**Kick-off: 1.5 kW AC servo motor with holding brake and absolute encoder**

Machine builders who buy our drives need a motor for feed axes and lifting axes. It must hold its load when power fails and know its position when power returns. We plan 12,000 a year. It is a middle-priced industrial product: cost counts, but reliability sells it.

**Duty**
- 1.5 kW at 2000 rpm, 3000 rpm at most; 7.16 N m continuous, 21.5 N m peak.
- Shaft load at the tip: 980 N radial, 490 N axial. Bearing life 20,000 h at 2000 rpm under the full radial load.
- With power off, the brake holds 8.5 N m, with under 1 degree of shaft play. It is freed by 24 V.

**Interfaces**
- Customer's machine: 130 mm square flange with corners within 165 mm; pilot 110 h7, 3 mm high; four 9 mm holes on a 145 mm circle; plain shaft 24 h6, 50 mm usable, tip 55 mm from the mounting face.
- Drive: 200 V class, 8 A continuous, 24 A peak. It reads an 18-bit absolute position over a serial pair, and supplies 5 V and a battery line for the turn count.
- Receptacles for existing cable sets: MS3102A18-10P for power, CM10 two-pin for the brake, CM10 ten-pin for the encoder, all pointing up.

**Limits**
- At most 220 mm behind the mounting face, 130 mm above the shaft axis without plugs, and 12 kg.
- Full load in air up to 40 °C, without a fan. The motor must survive -15 to 70 °C. Insulation class F.
- IP67 with plugs fitted, except at the shaft. Customers must be able to add a standard shaft seal without other new parts.

We have the usual works of a motor maker: casting, moulding, presswork, machining, grinding, welding, winding, painting and assembly. Suppliers cover forging, extrusion, powder metal, springs, electronics, magnets and standard parts.

---

**What the shaft load does to the bearings**

The bearing centres lie 17.6 and 122 mm behind the mounting face, and the load acts 55 mm in front. So 980 N at the tip puts 980 × 177 / 104.4 = 1,660 N on the front bearing and 680 N on the rear one. The rear reaction bends the front housing joint with 680 N × 104.5 mm = 71 N m. Four M5 screws at 68.5 mm radius see about 520 N each at most, far below their preload of about 6,000 N.

At the front a 6206, with about 19.5 kN of dynamic rating, would last (19,500 / 1,660)³ million turns, or 13,500 h at 2000 rpm. That misses 20,000 h. I therefore choose a 6306. At about 28 kN it lasts (28,000 / 1,660)³ million turns, or 40,000 h. But it is 72 mm outside. With a hub wall of at least 4.1 mm it needs a hub of over 80 mm, and the coil heads' insulators begin at 79.4 mm. The hub therefore ends in front of the coil heads, 3.1 mm clear of the nearest insulator. This makes the frame and shaft 13 mm longer than a 6206 would, which the 220 mm allowed can spare.

**Direct drive with magnets**

The rotor is 77 mm across and the stator stack 62 mm long. Continuous torque then asks 7.16 / (2π × 0.0385² × 0.062) = 12.4 kPa of shear in the air gap, reasonable without a fan. An induction motor of this diameter sustains roughly half. Its stack would be about 125 mm and the body about 273 mm, over the 220 allowed.

Eight poles face twelve teeth with one coil each, four coils in series a phase. The 32 turns of 1.32 mm wire give 0.29 ohm a phase, so 8 A costs 3 × 8² × 0.29 = 56 W cold and about 76 W hot. I estimate 7.7 N m at 8 A and 22.2 N m at 24 A, to be tested.

Twelve slots and eight poles cog every 15 degrees. The magnets therefore lie in two rows, 7.5 degrees apart. The shaft's flat sits 3.75 degrees off a pole, so one lamination serves both rows: the second pack is the first turned over. At 3000 rpm each 19.5 g magnet pulls outward with about 70 N. Glue and a 0.3 mm stainless sleeve hold it.

**Winding through a 2 mm slot mouth**

In a closed stator ring, a needle carrying 1.42 mm wire would need a wider mouth. I shear each M400-50A lamination from its slots to 0.6 mm hinges. The welded stack opens flat, is wound, then rolls up and is welded shut. Film lines the slots, and PPS end caps carry the coil heads.

**A frame that grips the stator**

The frame is extruded 6063-T66, because the stator needs a long, even wall and the cooling grooves run straight through. A casting would need draft over 92.5 mm. The stator is shrunk in with 0.2 mm. The least fit, 0.14 mm, loses 0.1 mm in a frame at 100 °C and still holds over 150 N m by estimate, so no pin is needed. The tightest fit, 0.275 mm, gives 0.275 / 122 × 69,000 = 155 MPa on average, against a least proof stress of 200. For this reason the side grooves have R3 in the corner nearest the bore, and the wall round the stator is nowhere under 3.5 mm. The fit stretches the frame, so both registers and joint faces are turned afterwards.

**A brake as wide as the housing allows**

The brake sits behind the rear bearing. Six springs push 82 N each on a disc with linings of 42 mm mean radius. With friction of 0.3 on two faces it holds 2 × 490 × 0.3 × 0.042 = 12.3 N m. A compact brake of half that radius would need 675 N of spring force for 8.5 N m alone. The present coil pulls only about 600 N when hot, by estimate.

The disc slides on a 28 mm square hub with 0.08 mm of play. That gives about 0.4 degree, and the armature's notches add 0.1. Shims set the 0.25 mm stroke.

**An encoder with its own bearings**

A code disc on the motor shaft would be simpler. But its optical gap of 0.5 mm must stay within 0.1. The disc lies 175 mm behind the front bearing, and at 60 K of warming aluminium and steel part by 175 × 11e-6 × 60 = 0.12 mm there, before bearing play. The encoder therefore has its own shaft on two sealed 6800 bearings, driven by an Oldham coupling. The seals also keep brake dust off the glass. Sprung lips on the slider's tongues take up lash to 0.11 N m; acceleration at peak torque asks about 0.03.

**Rear bearing and shaft**

The front bearing locates the shaft. The rear 6204 floats against a wave washer of 52 N/mm, squeezed from 3.94 to 2.2 mm: 90 N. An O-ring in its seat stops the outer ring creeping. The C45 shaft's nominal bending stress is highest where the 24 mm end begins: 980 × 50 / 1,357 = 36 MPa, before a notch factor of about two. The circlip groove at the front bearing is a sharper notch, but sees only 27 MPa, or about 80 with a factor of three.

**Housings and the other processes**

At 12,000 a year, die-cast A380 pays for the flange, bearing cover, rear bracket, brake housing, encoder base and terminal box. It asks for draft, even walls and cored pockets, with 0.5 mm of stock on turned faces. The encoder cover is moulded PBT-GF30. Laminations, armature, plate and disc are stamped. The magnet body, hubs and brake spacers are pressed from powder, then ground where they fit.

Five spigots centre the housings and carry O-rings: 1.5 mm cord in 1.2 mm of room, a fifth of squeeze. Flat gaskets seal the terminal box and receptacles. Bonded seals lie under the three brake screws that pass a wall.

Bearings, magnets, receptacles, optics, spring washers, seals and screws are bought.

**Leads**

Three 2 mm² leads rise from a ring-shaped connection board through a window in the bracket. Earth has its own lug. The brake's two leads go straight to its coil, and a six-wire harness plugs into the encoder board. The leads have slack, so each receptacle lifts off for soldering.

**Assembly and service**

1. Wind the stator, shrink it into the frame at 170 °C, finish the registers and paint.
2. Build and balance the rotor, fit it to the flange and its bearing, and guide both into the stator.
3. Fit the bracket, then the key, brake hub and coupling hub.
4. Free the assembled brake with 24 V, slide it over the hub and fit four long screws into the frame.
5. Add the calibrated encoder, set its zero, close the cover and solder the receptacles.

For service, the encoder and then the brake come off from behind without disturbing the rotor.

**Check against the brief**

- Power, speed and torque: 7.16 N m at 2000 rpm is 1.5 kW. Torque at 8 and 24 A, and running at 3000 rpm: to be tested.
- Shaft strength under 980 and 490 N: met, about 80 MPa at the worst notch, against some 250 that C45 endures in rotating bending.
- Bearing life: met in fatigue, 40,000 h under full radial load, about 27,000 h with full thrust too. Grease life at running heat isn't shown; it must be worked out, and a longer-lived grease ordered if it falls short of 20,000 h.
- Brake: torque met, 12.3 N m against 8.5. Play is about 0.5 degree as drawn; the disc's square still needs a tolerance, as 0.1 mm more makes it 1 degree. Release at 24 V when hot: to be tested.
- 18-bit position and turn count: missed so far. The optics, turn magnet and battery line are there, but the board's interpolating, counting and serial circuits are still to be chosen. They must be added to the encoder board, and all its parts and its plug rated for 105 °C, as the air there may reach an estimated 88 °C. Battery leakage into the unpowered encoder circuit needs measuring.
- Flange, shaft and connectors: met, with 130 mm square in 165 mm, pilot 110 h7 × 3, four 9 mm holes on 145 mm; shaft 24 h6 × 50, tip at 55 mm; the three named receptacles point up.
- Size: met, 210 mm behind the face and 116 mm above the axis with the cap on, of 220 and 130 allowed.
- Mass: met, 10.7 kg of 12.
- Full load at 40 °C and class F: to be tested. I estimate 110 °C in the winding, but 75 to 88 °C in the encoder's air.
- -15 to 70 °C: to be tested. At -15 °C the tightest shrink fit grows to 0.32 mm, or about 180 MPa. In temper T6, with 170 MPa at least, the weakest frames would take a small set. The frame is therefore ordered in temper T66, whose least proof stress of 200 MPa is about a tenth above that mean. The thinnest walls carry more and may yield. Their stress must be worked out before release, and the walls thickened or the fit narrowed if it passes 200 MPa. The frame's set and grip must also be checked after a spell at -15 °C.
- IP67: to be tested.
- Optional seal: it fits, in an empty 45 H8 seat round a 29.9 mm collar. The collar is hardened to 55 HRC and ground to Ra 0.4 as the seal's running face. The bearing cover has no gasket, so it is bedded in sealant. Sealing is to be tested.
- Cost: not costed.

Two more weak spots remain. The bracket's side screw holes leave only 1.1 to 1.6 mm to its edge. Trial castings must prove this edge sound, or the bracket's sides must be thickened there. The coupling's tongues need 4.05 mm within 0.02, closer than general moulding practice, so each lot is gauged.

Not yet in the model that follows:
- Encoder circuits and the board's 105 °C plug: these hold up its release.
- A tolerance on the brake disc's square: at most 0.05 mm over size keeps the play under 1 degree.

design.py (build123d, millimetres) builds the pieces and their assembly, and ends with product, the parts list, where each made piece names the folder of its shop programs. Its other words: bodies: what moves as one, the first standing still; joins: how the copies of a body hold; joints: a tree, each at 0 in the pose drawn; after: joints that move first; stops: copies that meet at the end of a range; springs: their two ends; cables: drawn only; order: each copy with the way it comes from, and how far; show: about six seconds of the product at work; stands: false if it is held, hung or bolted down; mounted: what a wall, door or bench holds; yearly: how many are made in a year; spec: the ratings, loads, sizes and flows of such a product; drives: what moves each axis; tolerances: datums, sizes and fits that matter, by piece. Part 1 of 3:

FILE: design.py
"""1.5 kW AC servo motor, 130 mm frame, with holding brake and absolute encoder.

Pieces that lie about the shaft have their z along it, toward the shaft end, their y up, and z = 0 at their front joint face.
Turned contours are lists of (radius, z), or (radius, z, corner radius).
"""
import math

from build123d import *


# ---- lengths along the shaft, and where each housing begins
FLANGE_L, FRAME_L, BRACKET_L, HOUSING_L, PAD_L, BASE_L, COVER_L = 17.5, 92.5, 27, 29.5, 5.3, 7.5, 30.7
FRAME_AT = -FLANGE_L
BRACKET_AT = FRAME_AT - FRAME_L
HOUSING_AT = BRACKET_AT - BRACKET_L
BASE_AT = HOUSING_AT - HOUSING_L - PAD_L
COVER_AT = BASE_AT - BASE_L

# ---- shop allowances and threads
STOCK = 0.5  # on cast faces that are machined
DRAFT, PIN_DRAFT, CORE_DRAFT, SHUT_OFF, PLASTIC_DRAFT = 1, 1.5, 2, 3.5, 0.5
LEAD_IN, LAND = 0.5, 0.2  # a sintered chamfer ends in a land
PLAY = 0.02  # a side, off each spigot
PITCH = {2.5: 0.45, 3: 0.5, 4: 0.7, 5: 0.8}
CLEAR = {2.5: 2.9, 3: 3.4, 4: 4.5, 5: 5.5}
DRILL_POINT = 140
SQUEEZE = 0.2  # of a flat gasket's thickness

# ---- the cross-shaped section of the body
SIZE, ARM, COVE_R, EDGE_R = 130, 85, 13, 1.8
SIDE_CROWN, SIDE_EDGE = 64.6, 63.2  # the sides are crowned
TIE_R, TIE_ANGLES, BRACKET_SCREW_ANGLES, PORT_ANGLES = 68.5, (60, 150, 240, 330), (30, 210), (120, 300)
DIAGONALS = (45, 135, 225, 315)
TIE_THREAD = 14
FRONT_BORE, STATOR_BORE = 120, 122
REAR_BORE, FRAME_REGISTER_L = 122.5, 5  # the stator stretches the frame, so both its registers are finished after the shrink fit
LEAD_CORE, POCKET_CORE, SAVER_D, CORE_L = 4.4, 6, 4, 12  # core pins in the corners of the cross
SPIGOT_L, SEAL_LAND, SEAL_W, SEAL_DEPTH, CORD = 4.6, 0.7, 2, 1.2, 1.5  # O-ring grooves for a 1.5 cord

# ---- front flange: pilot 110 h7, four holes of 9 on a 145 circle
PLATE_T, CORNER_D, PILOT_D, PILOT_H, BOLT_CIRCLE, BOLT_HOLE = 12, 165, 110, 3, 145, 9
NOTCH_W, NOTCH_DEPTH = 12.6, 8
JACK_R, JACK_ANGLES, JACK_THREAD, JACK_SINK = 69.5, (32.5, 212.5), 5, 5.8
JACK_L, JACK_RELIEF = 7, 6.4  # the thread ends in a cored relief
RECESS_D, RECESS_FLOOR = 96, -4.7
FRONT_BEARING, FRONT_BEARING_AT = (30, 72, 19), -8.1  # 6306
FRONT_SEAT = FRONT_BEARING_AT - FRONT_BEARING[2]
HUB_END, HUB_D, LIP_D, FLANGE_ROOM = -28.7, 80.4, 65, [(57.4, -3, 1), (52.2, -8.5, 1.5)]  # the hub ends in front of the coil heads
CORNER_POCKET, CORNER_POCKET_END = 7.4, -5.5  # cored into the thick corners of the joint face
RIM_SLOT_R, RIM_SLOT_W, RIM_SLOT_END, RIM_SLOTS = 62.4, 3.2, -7.5, ((14, 16), (36, 16), (68, 8))  # start and sweep of the cored slots in a quarter of the rim
DIMPLE_R, DIMPLE_ANGLES, DIMPLE_D, DIMPLE_DEPTH = 75, [a + side for a in DIAGONALS for side in (-7, 7)], 3, 3.2  # outside the bolts' seats; solid, the ears would leave voids
RIB_T, FLANGE_RIBS, FLANGE_RIB_END, FLANGE_BOSS_D, FLANGE_BOSS_END = 3.5, 8, -14, 8, -16.3

# ---- bearing cover, with the seat for an optional oil seal 30 x 45 x 7 (DIN 3760: 45 H8, 7.3 deep)
LID_D, LID_FACE, LID_BACK, LID_SCREW_R, LID_THREAD = 94.6, 2.5, -4.5, 42, 8.2
SEAL_SEAT_D, SEAL_FLOOR, SHAFT_HOLE, LID_WEB_BACK = 45, LID_FACE - 7.3, 30.6, -6.1
POCKET_R, POCKET_ANGLE, POCKET_RIB, POCKET_DEPTH, POCKET_CORNER, POCKET_DRAFT = (25, 44), 28, 3.2, 4.5, 2.8, 12
LID_NOTCH_W, POCKET_BLEND = 9.6, 0.7

# ---- frame
TOP_GROOVES, TOP_GROOVE_W, GROOVE_FLOOR_R = (9, 15, 21, 27), 3.2, 64.5
SIDE_GROOVE_AT, SIDE_GROOVE_W, SIDE_GROOVE_FLOOR, FIN_R = 25.5, 8, 60, 0.4
SIDE_GROOVE_ROOT = 3  # in the corner nearest the bore, where the wall carries the stator's shrink fit
EXTRUDED_BORE = 119

# ---- stator: a chain of 12 hinged teeth, wound open and rolled up
TEETH, SHEET_T, SHEETS, STACK_AT = 12, 0.5, 124, -42
STACK_L = SHEETS * SHEET_T  # each pack is gauged under load to within 0.25, and a sheet added or left out; the stack ends 1.4 short of the bracket's spigot
TOOTH_ANGLES = [15 + 360 / TEETH * k for k in range(TEETH)]
SHRINK_FIT = 0.2  # 0.14 at its least; a frame at 100 C takes 0.1 of it, and the rest still holds over 150 N m
STATOR_OD = STATOR_BORE + SHRINK_FIT
STATOR_ID, TOOTH_W, SHOE_TIP, SHOE_BACK, YOKE_AT, YOKE_HALF, SLOT_MOUTH = 78.4, 10, 1.2, 41.2, 53.4, 13, 2
HINGE_HOLE, HINGE_WEB, JOINT_GROOVE, SHEAR = 1, 0.6, 3, 0.01  # the yoke is sheared from each slot to its hinge, and once to the groove of the closing weld; these cuts have no width
HINGE_R = STATOR_OD / 2 - HINGE_WEB - HINGE_HOLE / 2
BACK_NOTCH, PEG_R, PEG_D, PEG_L = (1, 3), 55.8, 2, 2.5  # behind each tooth: a notch for its weld, and a hole for the insulator's peg
LINER_T, LINER_OVER = 0.25, 3  # the film lines the whole slot, and stands out at both ends: 3 of creepage to the iron
CAP_T, CAP_WALL_T, CHEEK_T, CHEEK_H = 4.2, 1.5, 1.5, (10.2, 12.2)
# Five layers of 8, 7, 8, 7 and 2 turns, in room for 34 (1.422 over the enamel); 0.29 ohm a phase.
# With hot magnets 7.7 N m at 8 A and 126 V, and 22.2 N m at 24 A; 76 W of copper loss, and about 110 C in air of 40 C.
TURNS, WIRE_D, COIL_BUILD, COIL_INSET = 32, 1.32, (5.4, 7.35), 0.15
TAIL_R, TAIL_ANGLE, TAIL_OUT = 50.7, 7, 1.2
BOARD_T, RING_OD, RING_ID, LEAD_R, LEAD_ANGLES, TAIL_HOLE, LEAD_HOLE = 1.6, 113, 70, 52, (75, 90, 105), 1.6, 2.4
RING_AT = STACK_AT - STACK_L - CHEEK_H[1]

# ---- rotor: 8 poles in two rows, on two welded packs
POLES, SKEW, CORE_D, CORE_BORE, CORE_FIT = 8, 7.5, 68.4, 36, 0.06
PACK_SHEETS, CORE_AT, CORE_FLAT = 66, -41, 17  # the flat lies half the skew off a pole, so the second pack is the first turned over
PACK_L = PACK_SHEETS * SHEET_T
MAGNET_T, MAGNET_EDGE, MAGNET_LONG, POLE_RIB_W, POLE_RIB_H, GLUE = 4, 1.4, 32.4, 1.5, 0.8, 0.05
MAGNET_SIDE_PLAY = 0.15
CROWN_D = CORE_D + 2 * MAGNET_T
END_RING_T, SLEEVE_T = 1.5, 0.3
SLEEVE_L = 2 * (PACK_L + END_RING_T)

# ---- shaft: end 24 h6 x 50
END_D, END_L, TIP, COLLAR_D = 24, 50, 55, 29.9
CENTRE_HOLE, CENTRE_CONE, CENTRE_DEPTH = 2.5, 4.6, 5
STOP_D, STEP_D, STEP_AT, NECK_D = 39, 26, -110.5, 19.6
REAR_BEARING, REAR_BEARING_AT = (20, 47, 14), -115  # 6204
BEARING_FIT = 0.01  # k5
HUB_BORE, HUB_AT, HUB_ROOM, KEY, KEY_SUNK, KEY_RISE = 17, -136, 14, (5, 5, 12), 3, 2.3  # key DIN 6885
STUB_D, STUB_AT, STUB_L, STUB_FLAT = 8, -153, 5, 3.4
# circlips DIN 471: groove, thickness, lug height, back width, plier hole, lug width, gap
FRONT_CLIP, HUB_CLIP = (28.6, 1.5, 5, 3.5, 2, 4, 4.2), (16.2, 1, 3.8, 2.3, 1.7, 3.4, 3.3)
WAVE_OD, WAVE_ID, WAVE_T, WAVE_H = 46.6, 39.2, 0.6, 2.2  # the wave washer is drawn squeezed to its working height, where it pushes with 90 N
WAVE_FREE = 3.94  # its height as bought, unloaded
REAR_SEAT_D, CREEP_DEPTH = 47.01, 1.3  # a greased O-ring in the seat keeps the floating ring from creeping round

# ---- rear bracket
POWER_AT, POWER_Y, BOX_PAD_TOP, BOX_W = -114.8, 13.5, 69.5, 58
BOX_SCREWS = [(x, y) for x in (-18.5, 0) for y in (-25.5, 25.5)]  # from the receptacle's axis
BOX_THREAD, BOX_GASKET, GASKET_SEAT = 6.5, 1, (33, 44, 8)  # the feet stand on metal, with the gasket sunk between them
GASKET_FLOOR = BOX_PAD_TOP - BOX_GASKET * (1 - SQUEEZE)
REAR_SEAT = REAR_BEARING_AT - REAR_BEARING[2] - WAVE_H - BRACKET_AT
BRACKET_WALL, BRACKET_HUB_END, BRACKET_HOLE, BRACKET_RIB_END = -25, -4, 30, -14
BRACKET_ROOM_R, BRACKET_HUB_R, BRACKET_RIBS = 58.2, 28.1, (0, 45, 180, 225, 270, 315)
COVE_SAVER, SIDE_SAVER, SIDE_SAVER_L = (39, 51.5), (24, 60.2), 20
WINDOW_AT, WINDOW, PAD_POCKET, PAD_POCKETS = -13.5, (30, 13), (13, 7), [(-21.5, 9.5), (21.5, 6.5)]
EARTH_AT, EARTH_FACE, EARTH_BOSS_D = (-34, 19), -17.5, 9

# ---- terminal box and receptacles
MS_GASKET, BOX_H, TOWER, TOWER_BULGE, TOWER_DRAFT, CHIN = 0.8, 20.4, 37.2, 20.9, 2.3, 3.7
FOOT_FRONT, FOOT_BACK, FOOT_H, SPOT_H, SPOT_R, STEP_H = BRACKET_AT - POWER_AT, HOUSING_AT + 0.4 - POWER_AT, 6, 3.5, 4, 10
LEDGE_W, LEDGE_TOP = 2.2, 8.2  # along the tower, above each foot
BOX_BORE, BOX_FLOOR, BOX_WINDOW, BOX_WINDOW_AT, BOX_ROOF = 29, 2.5, (20, 29), -8.5, 7.5
RECEPTACLE_THREAD = 6
MS_FLANGE, MS_T, MS_HOLES, MS_D, MS_H, MS_PITCH, MS_PINS, MS_CUP = 35, 3.2, 27, 28.6, 22, 1.41, 3.2, 9  # MS3102A18-10P, 1 1/8-18 UNEF
CM_FLANGE, CM_T, CM_HOLES, CM_D, CM_H, CM_CUP, CM_GASKET = 23, 1.5, 18, 14.6, 8.5, 8.5, 0.5  # CM10-R
CM_SEAT = 12.5
BIG_CAP, SMALL_CAP = (35, 1.2, 15.6, 3.4), (20.6, 1.8, 8.4, 1.8)  # brim, its thickness, height, top above the receptacle
CAP_WALL, CAP_GRIP = 1.05, 0.3

# ---- brake housing
HOUSING_INSET, BULGE_R, BULGE_ANGLES, SCREW_POCKET_R, SCREW_POCKET_L = 0.25, 5.4, (150, 330), 5.2, 9
BRAKE_PLUG_AT, BRAKE_PLUG_Y, BRAKE_PLUG_TOP, PLUG_BOSS, PLUG_BOSS_L = -151, -29, 71, 26, 26.5
PLUG_THREAD, PLUG_WAY, HOUSING_SAVERS = 5, 16, (66.5, 246.5, 293.5)
MOUNT_R, MOUNT_ANGLES = 52, (15, 165, 270)
HOUSING_FLOOR, REGISTER_D, LEDGE_H, PAD_ROOM_R, PAD_T = -26.5, 40, 2, 38, 3.3
BASE_THREAD = 5.6  # blind and flat-bottomed, as these holes lie outside the O-ring
OCTAGON, OCTAGON_CUT = 85, 14.7
BASE_SCREW_R, BASE_SCREW_ANGLES = 46, (50, 140, 230, 320)

# ---- brake
BRAKE_D, MAGNET_L, MAGNET_BORE, COIL_R, COIL_DEPTH, COIL_L = 114, 15, 40, (30, 44), 9.5, 8.7  # hot, at 21.6 V, it pulls 600 N across 0.35
AIR_GAP, ARMATURE_T, FIXED_T, FIXED_BORE = 0.25, 4.8, 2.8, 66
DISC_D, LINING_ID, DISC_T, LINING_T = 93, 75, 1.5, 1.5  # the spacers keep the disc within 0.5 of the axis; 490 N at a friction of 0.3 hold 12.3 N m
HUB_SQUARE, HUB_CORNER, HUB_PLAY, NOTCH_PLAY = 28, 2.5, 0.08, 0.1  # braked, the shaft has 0.5 degrees of play
HUB_L, HUB_NOSE, HUB_SINK, NOSE_ANGLE = HUB_ROOM - 0.3, 1.2, 0.6, 30  # the nose leads into the disc, and the sink clears the shoulder's fillet
POST_R, POST_ANGLES, POST_D, POST_BORE, POST_THREAD = 50.5, (80, 200, 320), 7, 3.2, 9.5
SHIM = (6, 3.06, 0.5)  # DIN 988, picked from 0.1 to 1 to set the air gap, and the encoder's optical gap
POST_L = AIR_GAP + ARMATURE_T + DISC_T + 2 * LINING_T - SHIM[2]
SPRING_R, SPRING_ANGLES = POST_R, [a + side for a in POST_ANGLES for side in (-20, 20)]
SPRING_D, SPRING_WIRE, SPRING_COILS, SPRING_FREE, SPRING_POCKET = 8, 1.3, 3.5, 12.7, 8.5  # 82 N each
SPRING_L = COIL_DEPTH + AIR_GAP
LEAD_SLOT_W, LEAD_SLOT_ANGLE = 5, 119
MAGNET_AT = HOUSING_AT + HOUSING_FLOOR + MAGNET_L
DISC_AT = MAGNET_AT + AIR_GAP + ARMATURE_T + LINING_T
FIXED_AT = MAGNET_AT + POST_L + SHIM[2]
SINK_D = 6.8  # for ISO 10642 M3

# ---- Oldham coupling
COUPLING_D, COUPLING_L, TONGUE_W, TONGUE_H, TONGUE_R, SLIDER_T, SLIDER_BORE, END_FLOAT = 20, 7.7, 4, 4.5, (4.5, 9.5), 2, 5, 0.5
# Each tongue bears on its whole flank in a ground, greased slot; a sprung lip holds it there with 12 N, which carries 0.11 N m
# without lash, and takes up heat and wear. The encoder asks 0.03 N m at the motor's peak.
LIP_T, LIP_SLIT, LIP_PRELOAD, LIP_RELIEF = 0.8, 1, 0.05, 0.05
SLIDER_AT = STUB_AT - COUPLING_L - END_FLOAT - SLIDER_T / 2
SPINDLE_AT = 2 * SLIDER_AT - STUB_AT

# ---- encoder
COVER_D, COVER_FLANGE_T, COVER_SCREW_R, COVER_SCREW_ANGLES, COVER_NOTCH_W = 77.6, 4.5, 45, (35, 125, 215, 305), 8.4
ENCODER_PLUG_AT, ENCODER_PLUG_TOP, ENCODER_BOSS_W, COVER_BLEND = -197, 42, 24, 2.5
CORING_AT, CORING, CORING_DEPTH = (8.7, 30.2), 3.7, 4
COVER_BORE, COVER_END_T, PILOT_HOLE, PILOT_DEPTH = 72, 2.4, 2.1, 6.2
SEAT_POCKET, RIM_POCKET, CORING_WALL = (1.8, 8, 3.5), (21, 2.4, 5), 1.7
SMALL_BEARING, SMALL_SEAT, SPACER_L = (10, 19, 5), -2, 5  # 6800
BASE_ROOM_R, BASE_FLOOR, BASE_HUB_D, BASE_RECESS_R, BASE_RECESS_FLOOR, BASE_HOLE = 32.9, -3.5, 25, 16, -0.5, 15
BASE_HUB_END = SMALL_SEAT - 2 * SMALL_BEARING[2] - SPACER_L
TABLE_D, TABLE_AT, CODE_D, CODE_BORE, CODE_T, TRACK_R = 24, -192, 44, 12, 1, 17.5
CENTRING, TURN_MAGNET = 0.15, (6, 2)  # room a side to centre the disc by its tracks; the magnet of the turn counter
SENSOR, SENSOR_T, MASK_T, OPTICAL_GAP = 5, 0.9, 0.5, 0.5
PCB_AT = TABLE_AT - CODE_T - OPTICAL_GAP - MASK_T - SENSOR_T
PILLAR_R, PILLAR_ANGLES, PILLAR_D, PILLAR_END, PILLAR_THREAD = 27, (30, 150, 270), 6, PCB_AT + SHIM[2] - BASE_AT, 5.5
DOWEL, DOWEL_ANGLES, DOWEL_HOLE, DOWEL_SUNK, PCB_DOWEL_HOLE, PCB_DOWEL_SLOT = (2.5, 6), (210, 330), 2.48, 3.5, 2.55, 3.5  # on two more pillars
EMITTER_D, EMITTER_L, EMITTER_SEAT, EMITTER_BOSS_W, EMITTER_BOSS_END, EMITTER_LEGS = 4.8, 7, -11, 9.4, -14.5, -4.4
PCB_D, PCB_FLAT, PCB_HOLE, HEADER_Y, EMITTER_PADS, PAD_HOLE = 62, 24, 2.7, 13, [(26, -1.5), (26, 1.5)], 0.8

# ---- standard parts: head diameter, head height, key; spring washers: outside, width, thickness
CAP_HEAD = {3: (5.5, 3, 2.5), 4: (7, 4, 3), 5: (8.5, 5, 4)}
KNURLS, KNURL_DEPTH = 30, 0.2  # on the M5 heads
PAN_HEAD = {2.5: (5, 2.1), 3: (5.6, 2.4), 4: (8, 3.1)}
LOCK_WASHER = {2.5: (5.1, 1.25, 0.6), 3: (5.6, 1.25, 1), 4: (7, 1.45, 1.2), 5: (8.8, 1.85, 1.6)}
BONDED_SEAL, SEAL_LIP = (9, 6.8, 1), (5.7, 0.15)  # M5: its steel ring; the lip's bore, and how far it stands out on each side
FLAT_WASHER, LUG_T = (7, 3.2, 0.5), 1.6

UP = (Align.CENTER, Align.CENTER, Align.MIN)
DOWN = (Align.CENTER, Align.CENTER, Align.MAX)


# ======== helpers

def polar(radius, angle):
    return radius * math.cos(math.radians(angle)), radius * math.sin(math.radians(angle))


def slope(length, angle):
    return abs(length) * math.tan(math.radians(angle))


def around(radius, angles, z=0):
    """Places on a circle, each with its x pointing outward."""
    return [Rot(0, 0, a) * Pos(radius, 0, z) for a in angles]


def square(pitch, x=0, y=0):
    return [(x + i * pitch / 2, y + j * pitch / 2) for i, j in ((1, 1), (-1, 1), (-1, -1), (1, -1))]


def on_top(x, y, z):
    """A place on an upward face of a housing, with its z pointing out of it."""
    return Location(Plane((x, y, z), x_dir=(0, 0, 1), z_dir=(0, 1, 0)))


def outline(points, plane=Plane.XY):
    """A closed figure through (x, y) or (x, y, corner radius)."""
    with BuildSketch() as figure:
        Polygon(*[p[:2] for p in points], align=None)
        for x, y, radius in (p for p in points if len(p) == 3):
            fillet(figure.vertices().sort_by_distance((x, y, 0))[0], radius)
    face = figure.sketch.face()
    return plane * (face if face.normal_at().Z > 0 else -face)


def section(points):
    return outline(points, Plane.XZ)


def spigot(bore, root, way):
    """A spigot's contour from its root to its end, for that bore."""
    r, end = bore / 2 - PLAY, root + way * SPIGOT_L
    return [(r, root), (r, end - way * 0.4), (r - 0.4, end)]


def seal_groove(bore, root, way):
    """Floor radius and both flanks of the O-ring groove on that spigot."""
    return bore / 2 - SEAL_DEPTH, *sorted((root + way * SEAL_LAND, root + way * (SEAL_LAND + SEAL_W)))


def groove_section(floor, low, high):
    return section([(floor, low), (floor + 2, low), (floor + 2, high), (floor, high)])


def drill_depth(size, thread):
    return thread + 2 * PITCH[size]


def tapped(size, thread, point=DRILL_POINT):
    """A blind tapped hole below the origin, with its drilled run-out."""
    core, deep = (size - PITCH[size]) / 2, drill_depth(size, thread)
    with BuildPart() as hole:
        revolve(section([(0, 0), (size / 2, 0), (size / 2, -thread), (core, -thread), (core, -deep), (0, -deep - slope(core, 90 - point / 2))]), Axis.Z)
    return hole.part


def body_outline(inset=0.0, z=0.0):
    """The cross with its four coves and crowned sides."""
    arm, crown, edge = ARM / 2 - inset, SIDE_CROWN - inset, SIDE_EDGE - inset
    with BuildSketch() as cross:
        with BuildLine():
            right = ThreePointArc((edge, -arm), (crown, 0), (edge, arm))
            left = ThreePointArc((-edge, arm), (-crown, 0), (-edge, -arm))
            Line(right @ 1, left @ 0)
            Line(left @ 1, right @ 0)
        make_face()
        Rectangle(2 * arm, SIZE - 2 * inset)
        coves = [v for v in cross.vertices() if max(abs(v.X), abs(v.Y)) < arm + 1]
        fillet([v for v in cross.vertices() if v not in coves], EDGE_R - inset)
        fillet([v for v in cross.vertices() if max(abs(v.X), abs(v.Y)) < arm + 1], COVE_R + inset)
    return Pos(0, 0, z) * cross.sketch.face()


def octagon(z=0.0):
    a, b = OCTAGON / 2, OCTAGON / 2 - OCTAGON_CUT
    return outline([(x, y, 1.5) for x, y in ((a, b), (b, a), (-b, a), (-a, b), (-a, -b), (-b, -a), (b, -a), (a, -b))], Plane.XY.offset(z))


def notch(width, length, z):
    """A round-ended notch about the origin that opens toward +x."""
    with BuildSketch(Plane.XY.offset(z)) as shape:
        with Locations((length / 2, 0)):
            SlotCenterToCenter(length, width)
    return shape.sketch.face()


def drafted(face, amount, angle, way=(0, 0, 1)):
    """A face drawn out along way, or against it, narrowing by that angle."""
    way = Vector(way) * math.copysign(1, amount)
    return Solid.extrude_taper(face if face.normal_at().dot(way) > 0 else -face, way * abs(amount), angle)


def oblong(width, height, corner, place):
    with BuildSketch() as shape:
        RectangleRounded(width, height, corner)
    return place * shape.sketch.face()


def post(diameter, root, end, angle=CORE_DRAFT):
    """A drafted round boss or core pin, with that diameter at its end."""
    with BuildPart() as cone:
        revolve(section([(0, root), (diameter / 2 + slope(end - root, angle), root), (diameter / 2, end), (0, end)]), Axis.Z)
    return cone.part


def rib(hub, wall, floor, end):
    """A drafted rib along +x, rooted in a hub, a wall and the floor between them."""
    return drafted(oblong(wall - hub + 2, RIB_T, 0.5, Pos((hub + wall) / 2, 0, floor - math.copysign(0.5, end - floor))), end - floor + math.copysign(0.5, end - floor), CORE_DRAFT)


def core(mouth, *steps):
    """A round, drafted core that enters at z = mouth. Its flanks from the outside in: (radius where it begins, z where it ends, corner radius at its deeper end)."""
    points, start = [], mouth
    for radius, end, *corner in steps:
        ends = [(radius, start), (radius - slope(end - start, PIN_DRAFT), end)]
        deeper = abs(end - mouth) > abs(start - mouth)
        ends[deeper] += tuple(corner)
        points, start = points + ends, end
    with BuildPart() as steel:
        revolve(section(points if start == mouth else [(0, mouth), *points, (0, start)]), Axis.Z)
    return steel.part


def pins(diameter, radius, angles, root, end):
    """Core pins on a circle: leads for screw holes, or blind pockets that keep a casting's wall even."""
    return [p * post(diameter, root, end, PIN_DRAFT) for p in around(radius, angles)]


def in_corners(x, y):
    """A place in each of the eight corners of the cross."""
    return [p for i, j in square(2) for p in ((i * x, j * y), (i * y, j * x))]


# ======== housings

FLANGE_FRONT = [(CORNER_D / 2 + 1, 0), (PILOT_D / 2 - PLAY / 2, 0), (PILOT_D / 2 - PLAY / 2, PILOT_H - LEAD_IN), (PILOT_D / 2 - LEAD_IN, PILOT_H), (RECESS_D / 2 - 2, PILOT_H)]
FLANGE_BORE = [(RECESS_D / 2 + 0.3, PILOT_H), (RECESS_D / 2, PILOT_H - 0.3), (RECESS_D / 2, RECESS_FLOOR), (FRONT_BEARING[1] / 2 + LEAD_IN, RECESS_FLOOR),
               (FRONT_BEARING[1] / 2, RECESS_FLOOR - LEAD_IN), (FRONT_BEARING[1] / 2, FRONT_SEAT), (LIP_D / 2, FRONT_SEAT), (LIP_D / 2, HUB_END - 1)]
FLANGE_REAR = [(CORNER_D / 2, -FLANGE_L), *spigot(FRONT_BORE, -FLANGE_L, -1), (FRONT_BORE / 2 - 4, -FLANGE_L - SPIGOT_L)]


def flange_cores():
    """What the rear half of the die sinks into the plate: the mounting holes, leads for the drilled holes, and pockets where the rim is thick."""
    root = -FLANGE_L - STOCK
    with BuildSketch(Plane.XY.offset(root)) as slots:
        for start, sweep in RIM_SLOTS:
            with BuildLine(mode=Mode.PRIVATE):
                arc = CenterArc((0, 0), RIM_SLOT_R, start, sweep)
            with PolarLocations(0, 4):
                SlotArc(arc, RIM_SLOT_W)
    blades = [drafted(face, RIM_SLOT_END - root, CORE_DRAFT) for face in slots.sketch.faces()]
    return [*[blade.fillet(0.8, blade.faces().sort_by(Axis.Z)[-1].edges()) for blade in blades],
            *pins(BOLT_HOLE, BOLT_CIRCLE / 2, DIAGONALS, -PLATE_T, STOCK),
            *pins(JACK_RELIEF, JACK_R, JACK_ANGLES, root, -JACK_L),
            *pins(CORNER_POCKET, JACK_R, [a + 2 for a in PORT_ANGLES], root, CORNER_POCKET_END),
            *pins(LEAD_CORE, TIE_R, TIE_ANGLES, root, -NOTCH_DEPTH - 2),
            *pins(DIMPLE_D, DIMPLE_R, DIMPLE_ANGLES, -PLATE_T, DIMPLE_DEPTH - PLATE_T)]


def flange_bore_core():
    return core(PILOT_H + STOCK, (RECESS_D / 2 - STOCK, RECESS_FLOOR + STOCK, 1), (FRONT_BEARING[1] / 2 - STOCK, FRONT_SEAT + STOCK, 0.8), (LIP_D / 2 - STOCK, HUB_END - STOCK))


def flange_room():
    """The hollow about the bearing's hub, which keeps the casting's walls even; the coil ends stop behind it"""
    return core(HUB_END - STOCK, *FLANGE_ROOM, (HUB_D / 2 + STOCK, HUB_END - STOCK, 1.5))


def flange_casting():
    (wall, floor, _), (_, web, _) = FLANGE_ROOM
    with BuildSketch(Plane.XY.offset(-PLATE_T)) as plate:
        Rectangle(SIZE, SIZE)
        Circle(CORNER_D / 2, mode=Mode.INTERSECT)
        fillet(plate.vertices(), 4)
    with BuildPart() as casting:
        add(drafted(plate.sketch.face(), PLATE_T + STOCK, DRAFT))
        add(drafted(body_outline(0.05, -PLATE_T), PLATE_T - FLANGE_L - STOCK, DRAFT))
        add(post(PILOT_D + 2 * STOCK, 0, PILOT_H + STOCK))
        add(post(FRONT_BORE + 2 * STOCK, -FLANGE_L, -FLANGE_L - SPIGOT_L - STOCK))
        add(post(HUB_D + 2 * STOCK, -PLATE_T, HUB_END - STOCK))
        add(flange_room(), mode=Mode.SUBTRACT)
        with PolarLocations(0, FLANGE_RIBS):
            add(rib(HUB_D / 2, wall, floor, FLANGE_RIB_END))
        with Locations(*around(LID_SCREW_R, DIAGONALS)):
            add(post(FLANGE_BOSS_D, web + 2, FLANGE_BOSS_END))
        with Locations(*[Pos(*polar(TIE_R, a)) * Rot(0, 0, 90 * round(a / 90)) for a in TIE_ANGLES]):
            add(drafted(notch(NOTCH_W + 0.6, 12, STOCK), -NOTCH_DEPTH - STOCK, CORE_DRAFT), mode=Mode.SUBTRACT)
        add([flange_bore_core(), *flange_cores()], mode=Mode.SUBTRACT)
    return casting.part


def make_front_flange():
    with BuildPart() as flange:
        add(flange_casting())
        revolve(section([*FLANGE_FRONT[:-1], *FLANGE_BORE, (0, HUB_END - 1), (0, 6), (FLANGE_FRONT[0][0], 6)]), Axis.Z, mode=Mode.SUBTRACT)
        revolve(section([*FLANGE_REAR, (FLANGE_REAR[-1][0], HUB_END), (0, HUB_END), (0, -30), (CORNER_D / 2, -30)]), Axis.Z, mode=Mode.SUBTRACT)
        revolve(groove_section(*seal_groove(FRONT_BORE, -FLANGE_L, -1)), Axis.Z, mode=Mode.SUBTRACT)
        for radius, angles, hole in ((TIE_R, TIE_ANGLES, CLEAR[5]), (JACK_R, JACK_ANGLES, JACK_THREAD)):
            with Locations(*around(radius, angles)):
                Cylinder(hole / 2, FLANGE_L, align=DOWN, mode=Mode.SUBTRACT)
        with Locations(*around(JACK_R, JACK_ANGLES)):
            Cone(0, JACK_SINK / 2, JACK_SINK / 2, align=DOWN, mode=Mode.SUBTRACT)
        with Locations(*around(LID_SCREW_R, DIAGONALS, RECESS_FLOOR)):
            add(tapped(4, LID_THREAD), mode=Mode.SUBTRACT)
    return flange.part


LID_SEAT = [(SEAL_SEAT_D / 2 + 0.3, LID_FACE), (SEAL_SEAT_D / 2, LID_FACE - 0.3), (SEAL_SEAT_D / 2, SEAL_FLOOR), (SHAFT_HOLE / 2, SEAL_FLOOR), (SHAFT_HOLE / 2, LID_WEB_BACK - 0.5)]
LID_REAR = [(LID_D / 2 + 1, LID_BACK), (FRONT_BEARING[1] / 2 - 0.05, LID_BACK), (FRONT_BEARING[1] / 2 - 0.05, FRONT_BEARING_AT + 0.4), (FRONT_BEARING[1] / 2 - 0.45, FRONT_BEARING_AT), (LIP_D / 2 - 1.5, FRONT_BEARING_AT)]


def bearing_cover_casting():
    with BuildSketch(Plane.XY.offset(LID_FACE)) as pocket:
        Circle(POCKET_R[1])
        Circle(POCKET_R[0], mode=Mode.SUBTRACT)
        Polygon((POCKET_RIB / 2 / slope(1, POCKET_ANGLE), POCKET_RIB / 2), (50, POCKET_RIB / 2), (50, slope(50, POCKET_ANGLE)), align=None, mode=Mode.INTERSECT)
        fillet(pocket.vertices(), POCKET_CORNER)
    hollow = drafted(pocket.sketch.face(), -POCKET_DEPTH, POCKET_DRAFT)
    hollow = hollow.fillet(1.4, hollow.faces().sort_by(Axis.Z)[0].edges())
    back, nose = LID_BACK - STOCK, FRONT_BEARING_AT - STOCK
    with BuildPart() as casting:
        revolve(section([(0, LID_FACE), (LID_D / 2 - slope(LID_FACE - back, PIN_DRAFT), LID_FACE, 0.6), (LID_D / 2, back), (0, back)]), Axis.Z)
        add(post(FRONT_BEARING[1] + 2 * STOCK, back, nose))
        add(core(LID_FACE, (SEAL_SEAT_D / 2 - STOCK, SEAL_FLOOR + STOCK, 0.8), (SHAFT_HOLE / 2 - STOCK, LID_WEB_BACK)), mode=Mode.SUBTRACT)
        add(core(nose, (LIP_D / 2 - STOCK, LID_WEB_BACK, 0.8)), mode=Mode.SUBTRACT)
        with PolarLocations(0, 4):
            add([hollow, hollow.mirror(Plane.XZ)], mode=Mode.SUBTRACT)
        with Locations(*around(LID_SCREW_R, DIAGONALS)):
            add(drafted(notch(LID_NOTCH_W, 10, LID_FACE), -POCKET_DEPTH, 5), mode=Mode.SUBTRACT)
        mouths = casting.faces().filter_by(Plane.XY).sort_by(Axis.Z)[-1].inner_wires()
        fillet([edge for wire in mouths if len(wire.edges()) > 1 for edge in wire.edges()], POCKET_BLEND)
    return casting.part


def make_bearing_cover():
    with BuildPart() as cover:
        add(bearing_cover_casting())
        revolve(section([(0, LID_FACE), *LID_SEAT, (0, LID_SEAT[-1][1])]), Axis.Z, mode=Mode.SUBTRACT)
        revolve(section([*LID_REAR, (LID_REAR[-1][0], -10), (LID_REAR[0][0], -10)]), Axis.Z, mode=Mode.SUBTRACT)
        with Locations(*around(LID_SCREW_R, DIAGONALS)):
            Hole(CLEAR[4] / 2)
    return cover.part


FRAME_REAR = [(REAR_BORE / 2 + LEAD_IN, -FRAME_L), (REAR_BORE / 2, LEAD_IN - FRAME_L), (REAR_BORE / 2, FRAME_REGISTER_L - FRAME_L),
              (STATOR_BORE / 2, FRAME_REGISTER_L + (REAR_BORE - STATOR_BORE) / 2 - FRAME_L)]
FRAME_SHOULDER = [(STATOR_BORE / 2, STACK_AT - FRAME_AT), (FRONT_BORE / 2, STACK_AT - FRAME_AT)]
FRAME_FRONT = [(FRONT_BORE / 2, -FRAME_REGISTER_L), (FRONT_BORE / 2, -LEAD_IN), (FRONT_BORE / 2 + LEAD_IN, 0)]
FRAME_BORE = [*FRAME_REAR, *FRAME_SHOULDER, *FRAME_FRONT[1:]]


def frame_section():
    """The extrusion."""
    with BuildSketch() as grooves:
        with Locations(*[(side * x, 0) for x in TOP_GROOVES for side in (-1, 1)]):
            Rectangle(TOP_GROOVE_W, SIZE + 2)
        Circle(GROOVE_FLOOR_R, mode=Mode.SUBTRACT)
        with GridLocations(2 * SIDE_GROOVE_FLOOR + 10, 2 * SIDE_GROOVE_AT, 2, 2):
            Rectangle(10, SIDE_GROOVE_W)
    with BuildSketch() as profile:
        add(body_outline())
        plain = profile.vertices()
        add(grooves.sketch, mode=Mode.SUBTRACT)
        roots = grooves.vertices().sort_by_distance((0, 0, 0))[:4]
        fillet([v for v in profile.vertices() if min(v.distance_to(p) for p in plain + roots) > 0.1], FIN_R)
        fillet(profile.vertices().sort_by_distance((0, 0, 0))[:len(roots)], SIDE_GROOVE_ROOT)
        Circle(EXTRUDED_BORE / 2, mode=Mode.SUBTRACT)
        with Locations(*around(TIE_R, TIE_ANGLES + BRACKET_SCREW_ANGLES + PORT_ANGLES)):
            Circle((5 - PITCH[5]) / 2, mode=Mode.SUBTRACT)
    return profile.sketch.face()


def make_frame():
    with BuildPart() as frame:
        extrude(frame_section(), FRAME_L, dir=(0, 0, -1))
        revolve(section([(0, -FRAME_L), *FRAME_BORE, (0, 0)]), Axis.Z, mode=Mode.SUBTRACT)
        with Locations(*around(TIE_R, TIE_ANGLES, -TIE_THREAD), *around(TIE_R, TIE_ANGLES + BRACKET_SCREW_ANGLES, -FRAME_L)):
            Cylinder(5 / 2, TIE_THREAD, align=UP, mode=Mode.SUBTRACT)
    return frame.part


BRACKET_FRONT = [(CORNER_D / 2, 0), *spigot(REAR_BORE, 0, 1), (REAR_BORE / 2 - 4, SPIGOT_L)]
BRACKET_REAR = [(CORNER_D / 2, -BRACKET_L), *spigot(STATOR_BORE, -BRACKET_L, -1), (STATOR_BORE / 2 - 4, -BRACKET_L - SPIGOT_L)]
BRACKET_BORE = [(REAR_BEARING[1] / 2 + LEAD_IN, BRACKET_HUB_END), (REAR_SEAT_D / 2, BRACKET_HUB_END - LEAD_IN), (REAR_SEAT_D / 2, REAR_SEAT), (BRACKET_HOLE / 2 - 1, REAR_SEAT)]
CREEP_AT = REAR_BEARING_AT - REAR_BEARING[2] / 2 - BRACKET_AT
CREEP_GROOVE = (REAR_BEARING[1] / 2 + CREEP_DEPTH, CREEP_AT - SEAL_W / 2, CREEP_AT + SEAL_W / 2)
BOX_SCREW_PLACES = [(POWER_Y + y, BOX_PAD_TOP, POWER_AT - BRACKET_AT + x) for x, y in BOX_SCREWS]


def pad_cores():
    """The way of the power leads through the bracket's roof, and two blind pockets beside it"""
    top = on_top(POWER_Y, BOX_PAD_TOP + 1, WINDOW_AT)
    window = drafted(oblong(WINDOW[1] + 0.8, WINDOW[0] + 0.8, 3, top), -22, PIN_DRAFT, (0, 1, 0))
    return [window, *[drafted(oblong(*PAD_POCKET, 2, top * Pos(0, y)), -depth, 3, (0, 1, 0)) for y, depth in PAD_POCKETS]]


def bracket_room():
    """The room for the coil ends and their leads, about the bearing's hub"""
    return core(SPIGOT_L + STOCK, (BRACKET_ROOM_R, REAR_SEAT, 1.5), (BRACKET_HUB_R, BRACKET_HUB_END, 2), (REAR_BEARING[1] / 2 - STOCK, REAR_SEAT + STOCK, 0.8), (BRACKET_HOLE / 2, BRACKET_WALL))


def bracket_cores(root, way):
    """The core pins of one joint face."""
    end = root + way * CORE_L
    return [*pins(LEAD_CORE, TIE_R, TIE_ANGLES + BRACKET_SCREW_ANGLES, root, end), *pins(POCKET_CORE, TIE_R, PORT_ANGLES, root, end),
            *[Pos(*p) * post(SAVER_D - 0.8, root, end, PIN_DRAFT) for p in in_corners(*COVE_SAVER)]]

def bracket_casting():
    front, rear, back = SPIGOT_L + STOCK, -BRACKET_L - SPIGOT_L - STOCK, -BRACKET_L - STOCK
    with BuildSketch(Plane.XY.offset(STOCK)) as outside:
        add(body_outline())
        with Locations((POWER_Y, BOX_PAD_TOP + 0.9)):
            RectangleRounded(BOX_W, 12, 1, align=(Align.CENTER, Align.MAX))
    with BuildPart() as casting:
        add(drafted(outside.sketch.face(), back - STOCK, DRAFT))
        add(post(REAR_BORE + 2 * STOCK, 0, front))
        add(post(STATOR_BORE + 2 * STOCK, -BRACKET_L, rear))
        add(pad_cores(), mode=Mode.SUBTRACT)
        add([bracket_room(), core(rear, (BRACKET_ROOM_R, BRACKET_WALL, 1))], mode=Mode.SUBTRACT)
        with Locations(*around(0, BRACKET_RIBS)):
            add(rib(BRACKET_HUB_R, BRACKET_ROOM_R, REAR_SEAT, BRACKET_RIB_END))
        with Locations(EARTH_AT):
            add(post(EARTH_BOSS_D, REAR_SEAT - 0.5, EARTH_FACE))
        add(bracket_cores(STOCK, -1) + bracket_cores(back, 1), mode=Mode.SUBTRACT)
        # these open only behind, where the brake housing covers them, and none lies under the window
        with Locations(*in_corners(*SIDE_SAVER)[1:]):
            add(post(SAVER_D, back, back + SIDE_SAVER_L, PIN_DRAFT), mode=Mode.SUBTRACT)
    return casting.part


def make_rear_bracket():
    with BuildPart() as bracket:
        add(bracket_casting())
        for contour, far in ((BRACKET_FRONT, 10), (BRACKET_REAR, -40)):
            revolve(section([*contour, (contour[-1][0], far), (contour[0][0], far)]), Axis.Z, mode=Mode.SUBTRACT)
        revolve(section([(BRACKET_BORE[-1][0], BRACKET_HUB_END), *BRACKET_BORE]), Axis.Z, mode=Mode.SUBTRACT)
        revolve(groove_section(*seal_groove(REAR_BORE, 0, 1)), Axis.Z, mode=Mode.SUBTRACT)
        revolve(groove_section(*seal_groove(STATOR_BORE, -BRACKET_L, -1)), Axis.Z, mode=Mode.SUBTRACT)
        with Locations((0, 0, CREEP_AT)):
            Cylinder(CREEP_GROOVE[0], SEAL_W, mode=Mode.SUBTRACT)
        split(bisect_by=Plane.XZ.offset(-BOX_PAD_TOP))
        extrude(oblong(*GASKET_SEAT, on_top(POWER_Y, GASKET_FLOOR, WINDOW_AT)), BOX_GASKET, mode=Mode.SUBTRACT)
        with Locations(*around(TIE_R, TIE_ANGLES + BRACKET_SCREW_ANGLES)):
            Hole(CLEAR[5] / 2)
        with Locations(EARTH_AT):
            Hole(4 / 2)
        with Locations(*[on_top(*p) for p in BOX_SCREW_PLACES]):
            add(tapped(3, BOX_THREAD), mode=Mode.SUBTRACT)
    return bracket.part


HOUSING_END = -HOUSING_L - PAD_L
HOUSING_BORE = [(STATOR_BORE / 2 + LEAD_IN, 0), (STATOR_BORE / 2, -LEAD_IN), (STATOR_BORE / 2, -SPIGOT_L - 0.7), (STATOR_BORE / 2 - 2, -SPIGOT_L - 0.7)]
HOUSING_SEAT = [(BRAKE_D / 2 + PLAY * 2, HOUSING_FLOOR + LEDGE_H + 0.5), (BRAKE_D / 2 + PLAY * 2, HOUSING_FLOOR), (PAD_ROOM_R - 2, HOUSING_FLOOR)]
HOUSING_REGISTER = [(REGISTER_D / 2, -HOUSING_L + 1), (REGISTER_D / 2, HOUSING_END + LEAD_IN), (REGISTER_D / 2 + LEAD_IN, HOUSING_END)]
BRAKE_PLUG_PLACE = (BRAKE_PLUG_Y, BRAKE_PLUG_TOP, BRAKE_PLUG_AT - HOUSING_AT)


def brake_plug_hole():
    return on_top(*BRAKE_PLUG_PLACE) * post(PLUG_WAY - 0.6, 1, -26, PIN_DRAFT)


def housing_cores():
    """What the front half of the die sinks into the joint face: room for the heads of the bracket screws, and the core pins."""
    wide = 18
    x, y = (v + wide / 2 - SCREW_POCKET_R - slope(SCREW_POCKET_L, SHUT_OFF) for v in polar(TIE_R, BRACKET_SCREW_ANGLES[0]))
    pocket = drafted(oblong(wide, wide, SCREW_POCKET_R, Pos(x, y, STOCK)), -SCREW_POCKET_L - STOCK, SHUT_OFF)
    return [pocket, Rot(0, 0, 180) * pocket, *pins(LEAD_CORE, TIE_R, TIE_ANGLES, STOCK, -CORE_L), *pins(POCKET_CORE, TIE_R, PORT_ANGLES[1:], STOCK, -2 * CORE_L),
            *pins(LEAD_CORE, TIE_R, BRACKET_SCREW_ANGLES, STOCK - SCREW_POCKET_L, -2 * CORE_L), *pins(SAVER_D, TIE_R - 3, HOUSING_SAVERS, STOCK, -SIDE_SAVER_L)]


def housing_room():
    """The room for the brake, with a ledge that centres it"""
    return core(STOCK, ((STATOR_BORE - STOCK) / 2, HOUSING_FLOOR, 0.8), (BRAKE_D / 2 + 1.3, HOUSING_FLOOR + LEDGE_H), (BRAKE_D / 2 - STOCK, HOUSING_FLOOR + STOCK),
                (PAD_ROOM_R, HOUSING_END + PAD_T, 2), (REGISTER_D / 2 + 3.6, -HOUSING_L, 1), (REGISTER_D / 2 - STOCK, HOUSING_END - STOCK))


def housing_casting():
    with BuildPart() as casting:
        add(drafted(body_outline(HOUSING_INSET, STOCK), -HOUSING_L - STOCK, DRAFT))
        with Locations(*around(TIE_R, BULGE_ANGLES)):
            add(post(2 * BULGE_R, STOCK, -HOUSING_L, DRAFT / 2))
        add(drafted(oblong(PLUG_BOSS + 0.4, 16, 1.2, Pos(BRAKE_PLUG_Y, BRAKE_PLUG_TOP + 0.9 - 8, STOCK)), -PLUG_BOSS_L - STOCK, DRAFT))
        add(drafted(octagon(-HOUSING_L), -PAD_L - STOCK, DRAFT))
        add(housing_room(), mode=Mode.SUBTRACT)
        add(housing_cores() + pins(LEAD_CORE, TIE_R, TIE_ANGLES, -HOUSING_L, CORE_L - HOUSING_L), mode=Mode.SUBTRACT)
        add(brake_plug_hole(), mode=Mode.SUBTRACT)
    return casting.part


def make_brake_housing():
    with BuildPart() as housing:
        add(housing_casting())
        with Locations((0, 0, HOUSING_END)):
            Box(2 * SIZE, 2 * BRAKE_PLUG_TOP, -HOUSING_END, align=UP, mode=Mode.INTERSECT)
        for contour in (HOUSING_BORE, HOUSING_SEAT, HOUSING_REGISTER):
            revolve(section([(0, contour[0][1]), *contour, (0, contour[-1][1])]), Axis.Z, mode=Mode.SUBTRACT)
        with Locations(*around(TIE_R, TIE_ANGLES), *around(MOUNT_R, MOUNT_ANGLES)):
            Hole(CLEAR[5] / 2)
        with Locations(*[p * Rot(180, 0, 0) for p in around(BASE_SCREW_R, BASE_SCREW_ANGLES, HOUSING_END)]):
            add(tapped(4, BASE_THREAD, 180), mode=Mode.SUBTRACT)
        with Locations(*[on_top(*BRAKE_PLUG_PLACE) * Pos(*p) for p in square(CM_HOLES)]):
            add(tapped(2.5, PLUG_THREAD), mode=Mode.SUBTRACT)
    return housing.part


def box_window():
    return drafted(oblong(*BOX_WINDOW, 4, Pos(BOX_WINDOW_AT, 0, -STOCK)), BOX_ROOF + STOCK, SHUT_OFF)


def box_savers():
    """Blind pockets in the underside of the chin"""
    return [Pos(x, y) * post(SAVER_D, -CHIN, BOX_H - RECEPTACLE_THREAD - 2.9) for x, y in square(MS_HOLES + 1) if x > 0]


def box_bore():
    return post(BOX_BORE - 2 * slope(BOX_H - BOX_FLOOR, SHUT_OFF), BOX_H + STOCK, BOX_FLOOR, SHUT_OFF)


def terminal_box_casting():
    """About the receptacle's axis, on its seat; x runs toward the shaft end."""
    half = TOWER / 2
    with BuildSketch(Plane.XY.offset(-STOCK)) as tower:
        with BuildLine():
            Polyline((half, half), (-half, half), (-half, -half), (half, -half))
            ThreePointArc((half, -half), (TOWER_BULGE, 0), (half, half))
        make_face()
        fillet(tower.vertices(), 2.2)
    with BuildSketch(Plane.XY.offset(-STOCK)) as chin:
        add(Pos(0, 0, STOCK) * tower.sketch)
        split(bisect_by=Plane.YZ.offset(FOOT_FRONT + 0.7))
    with BuildPart() as casting:
        add(drafted(tower.sketch.face(), BOX_H + 2 * STOCK, TOWER_DRAFT))
        add(drafted(oblong(FOOT_FRONT - FOOT_BACK, BOX_W, 1.2, Pos((FOOT_FRONT + FOOT_BACK) / 2, 0, -STOCK)), FOOT_H + STOCK, 1.5))
        step = drafted(oblong(8, TOWER - 1.2, 1.2, Pos(FOOT_BACK + 4, 0, -STOCK)), STEP_H + STOCK, 1.5)
        add(step.fillet(0.8, step.faces().sort_by(Axis.Z)[-1].edges()))
        ledge = drafted(oblong(FOOT_FRONT - FOOT_BACK - 0.4, TOWER + 2 * LEDGE_W, 1.2, Pos((FOOT_FRONT + FOOT_BACK) / 2, 0, -STOCK)), LEDGE_TOP + STOCK, 1.5)
        add(ledge.fillet(0.6, ledge.faces().sort_by(Axis.Z)[-1].edges()))
        add(drafted(chin.sketch.face(), STOCK - CHIN, TOWER_DRAFT))
        add([box_window(), box_bore(), *box_savers()], mode=Mode.SUBTRACT)
    return casting.part


def make_terminal_box():
    with BuildPart() as box:
        add(terminal_box_casting())
        split(bisect_by=Plane.XY.offset(BOX_H), keep=Keep.BOTTOM)
        with Locations((FOOT_FRONT + 0.4, 0)):
            Box(40, 2 * BOX_W, CHIN, align=(Align.MAX, Align.CENTER, Align.MAX), mode=Mode.SUBTRACT)
        for x, y in BOX_SCREWS:
            out = (math.copysign(7 - SPOT_R, x - BOX_WINDOW_AT), math.copysign(7 - SPOT_R, y))
            extrude(oblong(14, 14, 3, Pos(x + out[0], y + out[1], SPOT_H)), FOOT_H, mode=Mode.SUBTRACT)
        with Locations(*BOX_SCREWS):
            Cylinder(CLEAR[3] / 2, SPOT_H, align=UP, mode=Mode.SUBTRACT)
        with Locations(*[(x, y, BOX_H) for x, y in square(MS_HOLES)]):
            add(tapped(3, RECEPTACLE_THREAD), mode=Mode.SUBTRACT)
    return box.part


GASKET_WINDOW = [(BOX_WINDOW_AT + i * (BOX_WINDOW[0] / 2 - 0.5), j * (WINDOW[0] / 2 + 0.5), 4) for i, j in square(2)]


def make_box_gasket():
    with BuildPart() as gasket:
        with BuildSketch():
            with Locations((FOOT_FRONT + WINDOW_AT, 0)):
                RectangleRounded(*[size - 0.4 for size in GASKET_SEAT])
            with Locations(((FOOT_FRONT + FOOT_BACK) / 2, 0)):
                Rectangle(FOOT_FRONT - FOOT_BACK - 0.4, BOX_W, mode=Mode.INTERSECT)
            add(outline(GASKET_WINDOW), mode=Mode.SUBTRACT)
        extrude(amount=BOX_GASKET)
    return gasket.part


def cap_section(shell, sizes):
    """A flanged push-on cap, with z = 0 on the receptacle's rim."""
    brim, brim_t, height, top = sizes
    grip, mouth = (shell - CAP_GRIP) / 2, top - height
    taper = slope(mouth, PLASTIC_DRAFT)
    dish = (top - brim_t) / 3
    roof = [(grip - 1, 0), (grip - 1.05, top - brim_t), (0, top - brim_t - dish)] if dish else [(0, 0)]
    return [(0, top - dish), (grip - 1.05, top), (brim / 2 - 0.05, top, 0.3), (brim / 2, top - brim_t), (grip + CAP_WALL + 2 * taper, top - brim_t, 0.4),
            (grip + CAP_WALL + 0.6 * taper, mouth), (grip + 1.1 * taper, mouth), (grip, 0), *roof]


def make_power_cap():
    with BuildPart() as cap:
        revolve(section(cap_section(MS_D, BIG_CAP)), Axis.Z)
    return cap.part


def make_signal_cap():
    with BuildPart() as cap:
        revolve(section(cap_section(CM_D, SMALL_CAP)), Axis.Z)
    return cap.part


# ======== stator

def slot_wall(radius):
    """How far the middle of the slot lies from a tooth's centre line."""
    return slope(radius, 180 / TEETH)


def from_tooth(u, v):
    """A place beside a tooth, seen from the slot next to it, which lies about +x."""
    x, y = polar(1, 180 / TEETH)
    return u * x + v * y, u * y - v * x


SLOT_SIDE = [from_tooth(*p) for p in ((SHOE_BACK, TOOTH_W / 2), (YOKE_AT, TOOTH_W / 2), (YOKE_AT, YOKE_HALF))]
SLOT_FLOOR = SLOT_SIDE[-1][0]
SLOT_ANGLES = [a - 180 / TEETH for a in TOOTH_ANGLES]
HINGES = [(STATOR_OD / 2, JOINT_GROOVE), *[(HINGE_R, HINGE_HOLE)] * (TEETH - 1)]  # behind each slot, where its shear ends: radius and hole


def slot_outline():
    """The slot between two teeth, about +x, with its mouth."""
    half = [(STATOR_ID / 2 - 1.5, SLOT_MOUTH / 2), (STATOR_ID / 2 + SHOE_TIP, SLOT_MOUTH / 2), *SLOT_SIDE]
    return [*[(x, -y) for x, y in half], *half[::-1]]


def stator_rim():
    with BuildSketch() as rim:
        Circle(STATOR_OD / 2)
        with Locations(*around(STATOR_OD / 2, TOOTH_ANGLES)):
            RectangleRounded(2 * BACK_NOTCH[0], BACK_NOTCH[1], SHEET_T, mode=Mode.SUBTRACT)
    return rim.sketch.face()


def make_stator_lamination():
    with BuildPart() as sheet:
        with BuildSketch():
            add(stator_rim())
            Circle(STATOR_ID / 2, mode=Mode.SUBTRACT)
            with Locations(*around(0, SLOT_ANGLES)):
                add(outline(slot_outline()), mode=Mode.SUBTRACT)
            with Locations(*around(PEG_R, TOOTH_ANGLES)):
                Circle(PEG_D / 2, mode=Mode.SUBTRACT)
            for angle, (radius, hole) in zip(SLOT_ANGLES, HINGES):
                with Locations(*around(radius, [angle])):
                    Circle(hole / 2, mode=Mode.SUBTRACT)
                    Rectangle(radius, SHEAR, align=(Align.MAX, Align.CENTER), mode=Mode.SUBTRACT)
        extrude(amount=SHEET_T)
    return sheet.part


LINER_L = STACK_L + 2 * LINER_OVER
FLAP_END = (SHOE_BACK, slot_wall(SHOE_BACK) - 0.1)
LINER_FOLDS = [(SHOE_BACK, FLAP_END[1] - 0.6), (SHOE_BACK, TOOTH_W / 2), (YOKE_AT, TOOTH_W / 2), (YOKE_AT, YOKE_HALF), FLAP_END]


def make_slot_liner():
    """Film round one side of the coil on the tooth along +x: shoe, tooth, yoke, and a flap that is folded over the turns and parts the phases."""
    with BuildPart() as liner:
        with BuildSketch():
            with BuildLine():
                FilletPolyline(*LINER_FOLDS, radius=2 * LINER_T)
                offset(amount=LINER_T, side=Side.LEFT)
            make_face()
        extrude(amount=LINER_L / 2, both=True)
    return liner.part


def insulator_hollow():
    return drafted(oblong(YOKE_AT - SHOE_BACK - CAP_WALL_T, TOOTH_W - 2 * CAP_WALL_T, 0.8, Pos((SHOE_BACK + YOKE_AT) / 2, 0)), CAP_T - CAP_WALL_T, DRAFT)


def make_tooth_insulator():
    """The end cap of the tooth along +x: a bed for the turns between two cheeks, and a foot with a peg."""
    v, corner = TOOTH_W / 2, CAP_T - LINER_OVER
    lean = slope(CAP_T, PLASTIC_DRAFT)
    with BuildPart() as insulator:
        extrude(outline([(-v, 0), (v, 0), (v - lean, CAP_T, corner), (lean - v, CAP_T, corner)], Plane.YZ.offset(SHOE_BACK - 0.5)), YOKE_AT - SHOE_BACK + 1)
        for at, half, height in ((SHOE_BACK - CHEEK_T / 2, slot_wall(SHOE_BACK - CHEEK_T) - 0.2, CHEEK_H[0]), (YOKE_AT + CHEEK_T / 2, YOKE_HALF, CHEEK_H[1])):
            add(drafted(oblong(CHEEK_T, 2 * half, 0.3, Pos(at, 0)), height, PLASTIC_DRAFT))
        add(drafted(oblong(PEG_D + 1.2, v, 0.8, Pos(PEG_R, 0)), CAP_WALL_T, PLASTIC_DRAFT))
        with Locations((PEG_R, 0)):
            add(post(PEG_D - 0.3, 0, -PEG_L))
        add(insulator_hollow(), mode=Mode.SUBTRACT)
    return insulator.part


def make_stator_coil():
    """The turns about the tooth along +x, with two tails for the connection board."""
    width, length, corner = TOOTH_W + 2 * LINER_T, STACK_L + 2 * CAP_T, CAP_T - LINER_OVER
    near, far = SHOE_BACK + LINER_T + COIL_INSET, YOKE_AT - LINER_T - COIL_INSET
    with BuildPart() as coil:
        for radius, build in zip((near, far), COIL_BUILD):
            with BuildSketch(Plane.YZ.offset(radius)):
                RectangleRounded(width + 2 * build, length + 2 * build, corner + build)
        loft(ruled=True)
        with Locations(*[(*tail_place(0, side), -length / 2) for side in (-1, 1)]):
            Cylinder(WIRE_D / 2, CHEEK_H[1] + BOARD_T + TAIL_OUT - CAP_T, align=DOWN)
        with BuildSketch(Plane.YZ.offset(near)):
            RectangleRounded(width, length, corner)
        extrude(amount=far - near, mode=Mode.SUBTRACT)
    return coil.part


def tail_place(tooth, side):
    """Where a coil's start (+1) or finish (-1) passes the connection board."""
    return polar(TAIL_R, tooth + side * TAIL_ANGLE)


def make_connection_board():
    with BuildPart() as board:
        with BuildSketch():
            Circle(RING_OD / 2)
            Circle(RING_ID / 2, mode=Mode.SUBTRACT)
            with Locations(*[tail_place(a, side) for a in TOOTH_ANGLES for side in (-1, 1)]):
                Circle(TAIL_HOLE / 2, mode=Mode.SUBTRACT)
            with Locations(*around(LEAD_R, LEAD_ANGLES)):
                Circle(LEAD_HOLE / 2, mode=Mode.SUBTRACT)
        extrude(amount=BOARD_T)
    return board.part


# ======== rotor

CORE_FRONT = CORE_AT + END_RING_T
FLAT_FRONT = CORE_AT + END_RING_T / 3
SHAFT_FRONT = [(END_D / 2 - 1, TIP), (END_D / 2, TIP - 1), (END_D / 2, TIP - END_L, 0.8), (COLLAR_D / 2 - 0.8, TIP - END_L), (COLLAR_D / 2, TIP - END_L - 0.8), (COLLAR_D / 2, FRONT_BEARING_AT + 0.8),
               ((FRONT_BEARING[0] + BEARING_FIT) / 2, FRONT_BEARING_AT + 0.4), ((FRONT_BEARING[0] + BEARING_FIT) / 2, FRONT_SEAT), (STOP_D / 2, FRONT_SEAT), (STOP_D / 2, CORE_FRONT)]


def stepped(*steps):
    """A contour toward +z through (diameter, where it begins), with a chamfer on each shoulder; the last only ends it."""
    points = []
    for (d, z), (_, end) in zip(steps, steps[1:]):
        lead = min(LEAD_IN, d / 2 - points[-1][0]) if points else LEAD_IN
        points += [p for p in ((d / 2 - lead, z), (d / 2, z + lead), (d / 2, end)) if not points or math.dist(p, points[-1]) > 1e-6]
    return points


SHAFT_REAR = stepped((STUB_D - PLAY, STUB_AT - STUB_L), (HUB_BORE - PLAY, STUB_AT), (NECK_D, HUB_AT), (REAR_BEARING[0] + BEARING_FIT, REAR_BEARING_AT - REAR_BEARING[2] - 1),
                     (STEP_D, REAR_BEARING_AT), (CORE_BORE + CORE_FIT, STEP_AT), (STOP_D, CORE_FRONT))
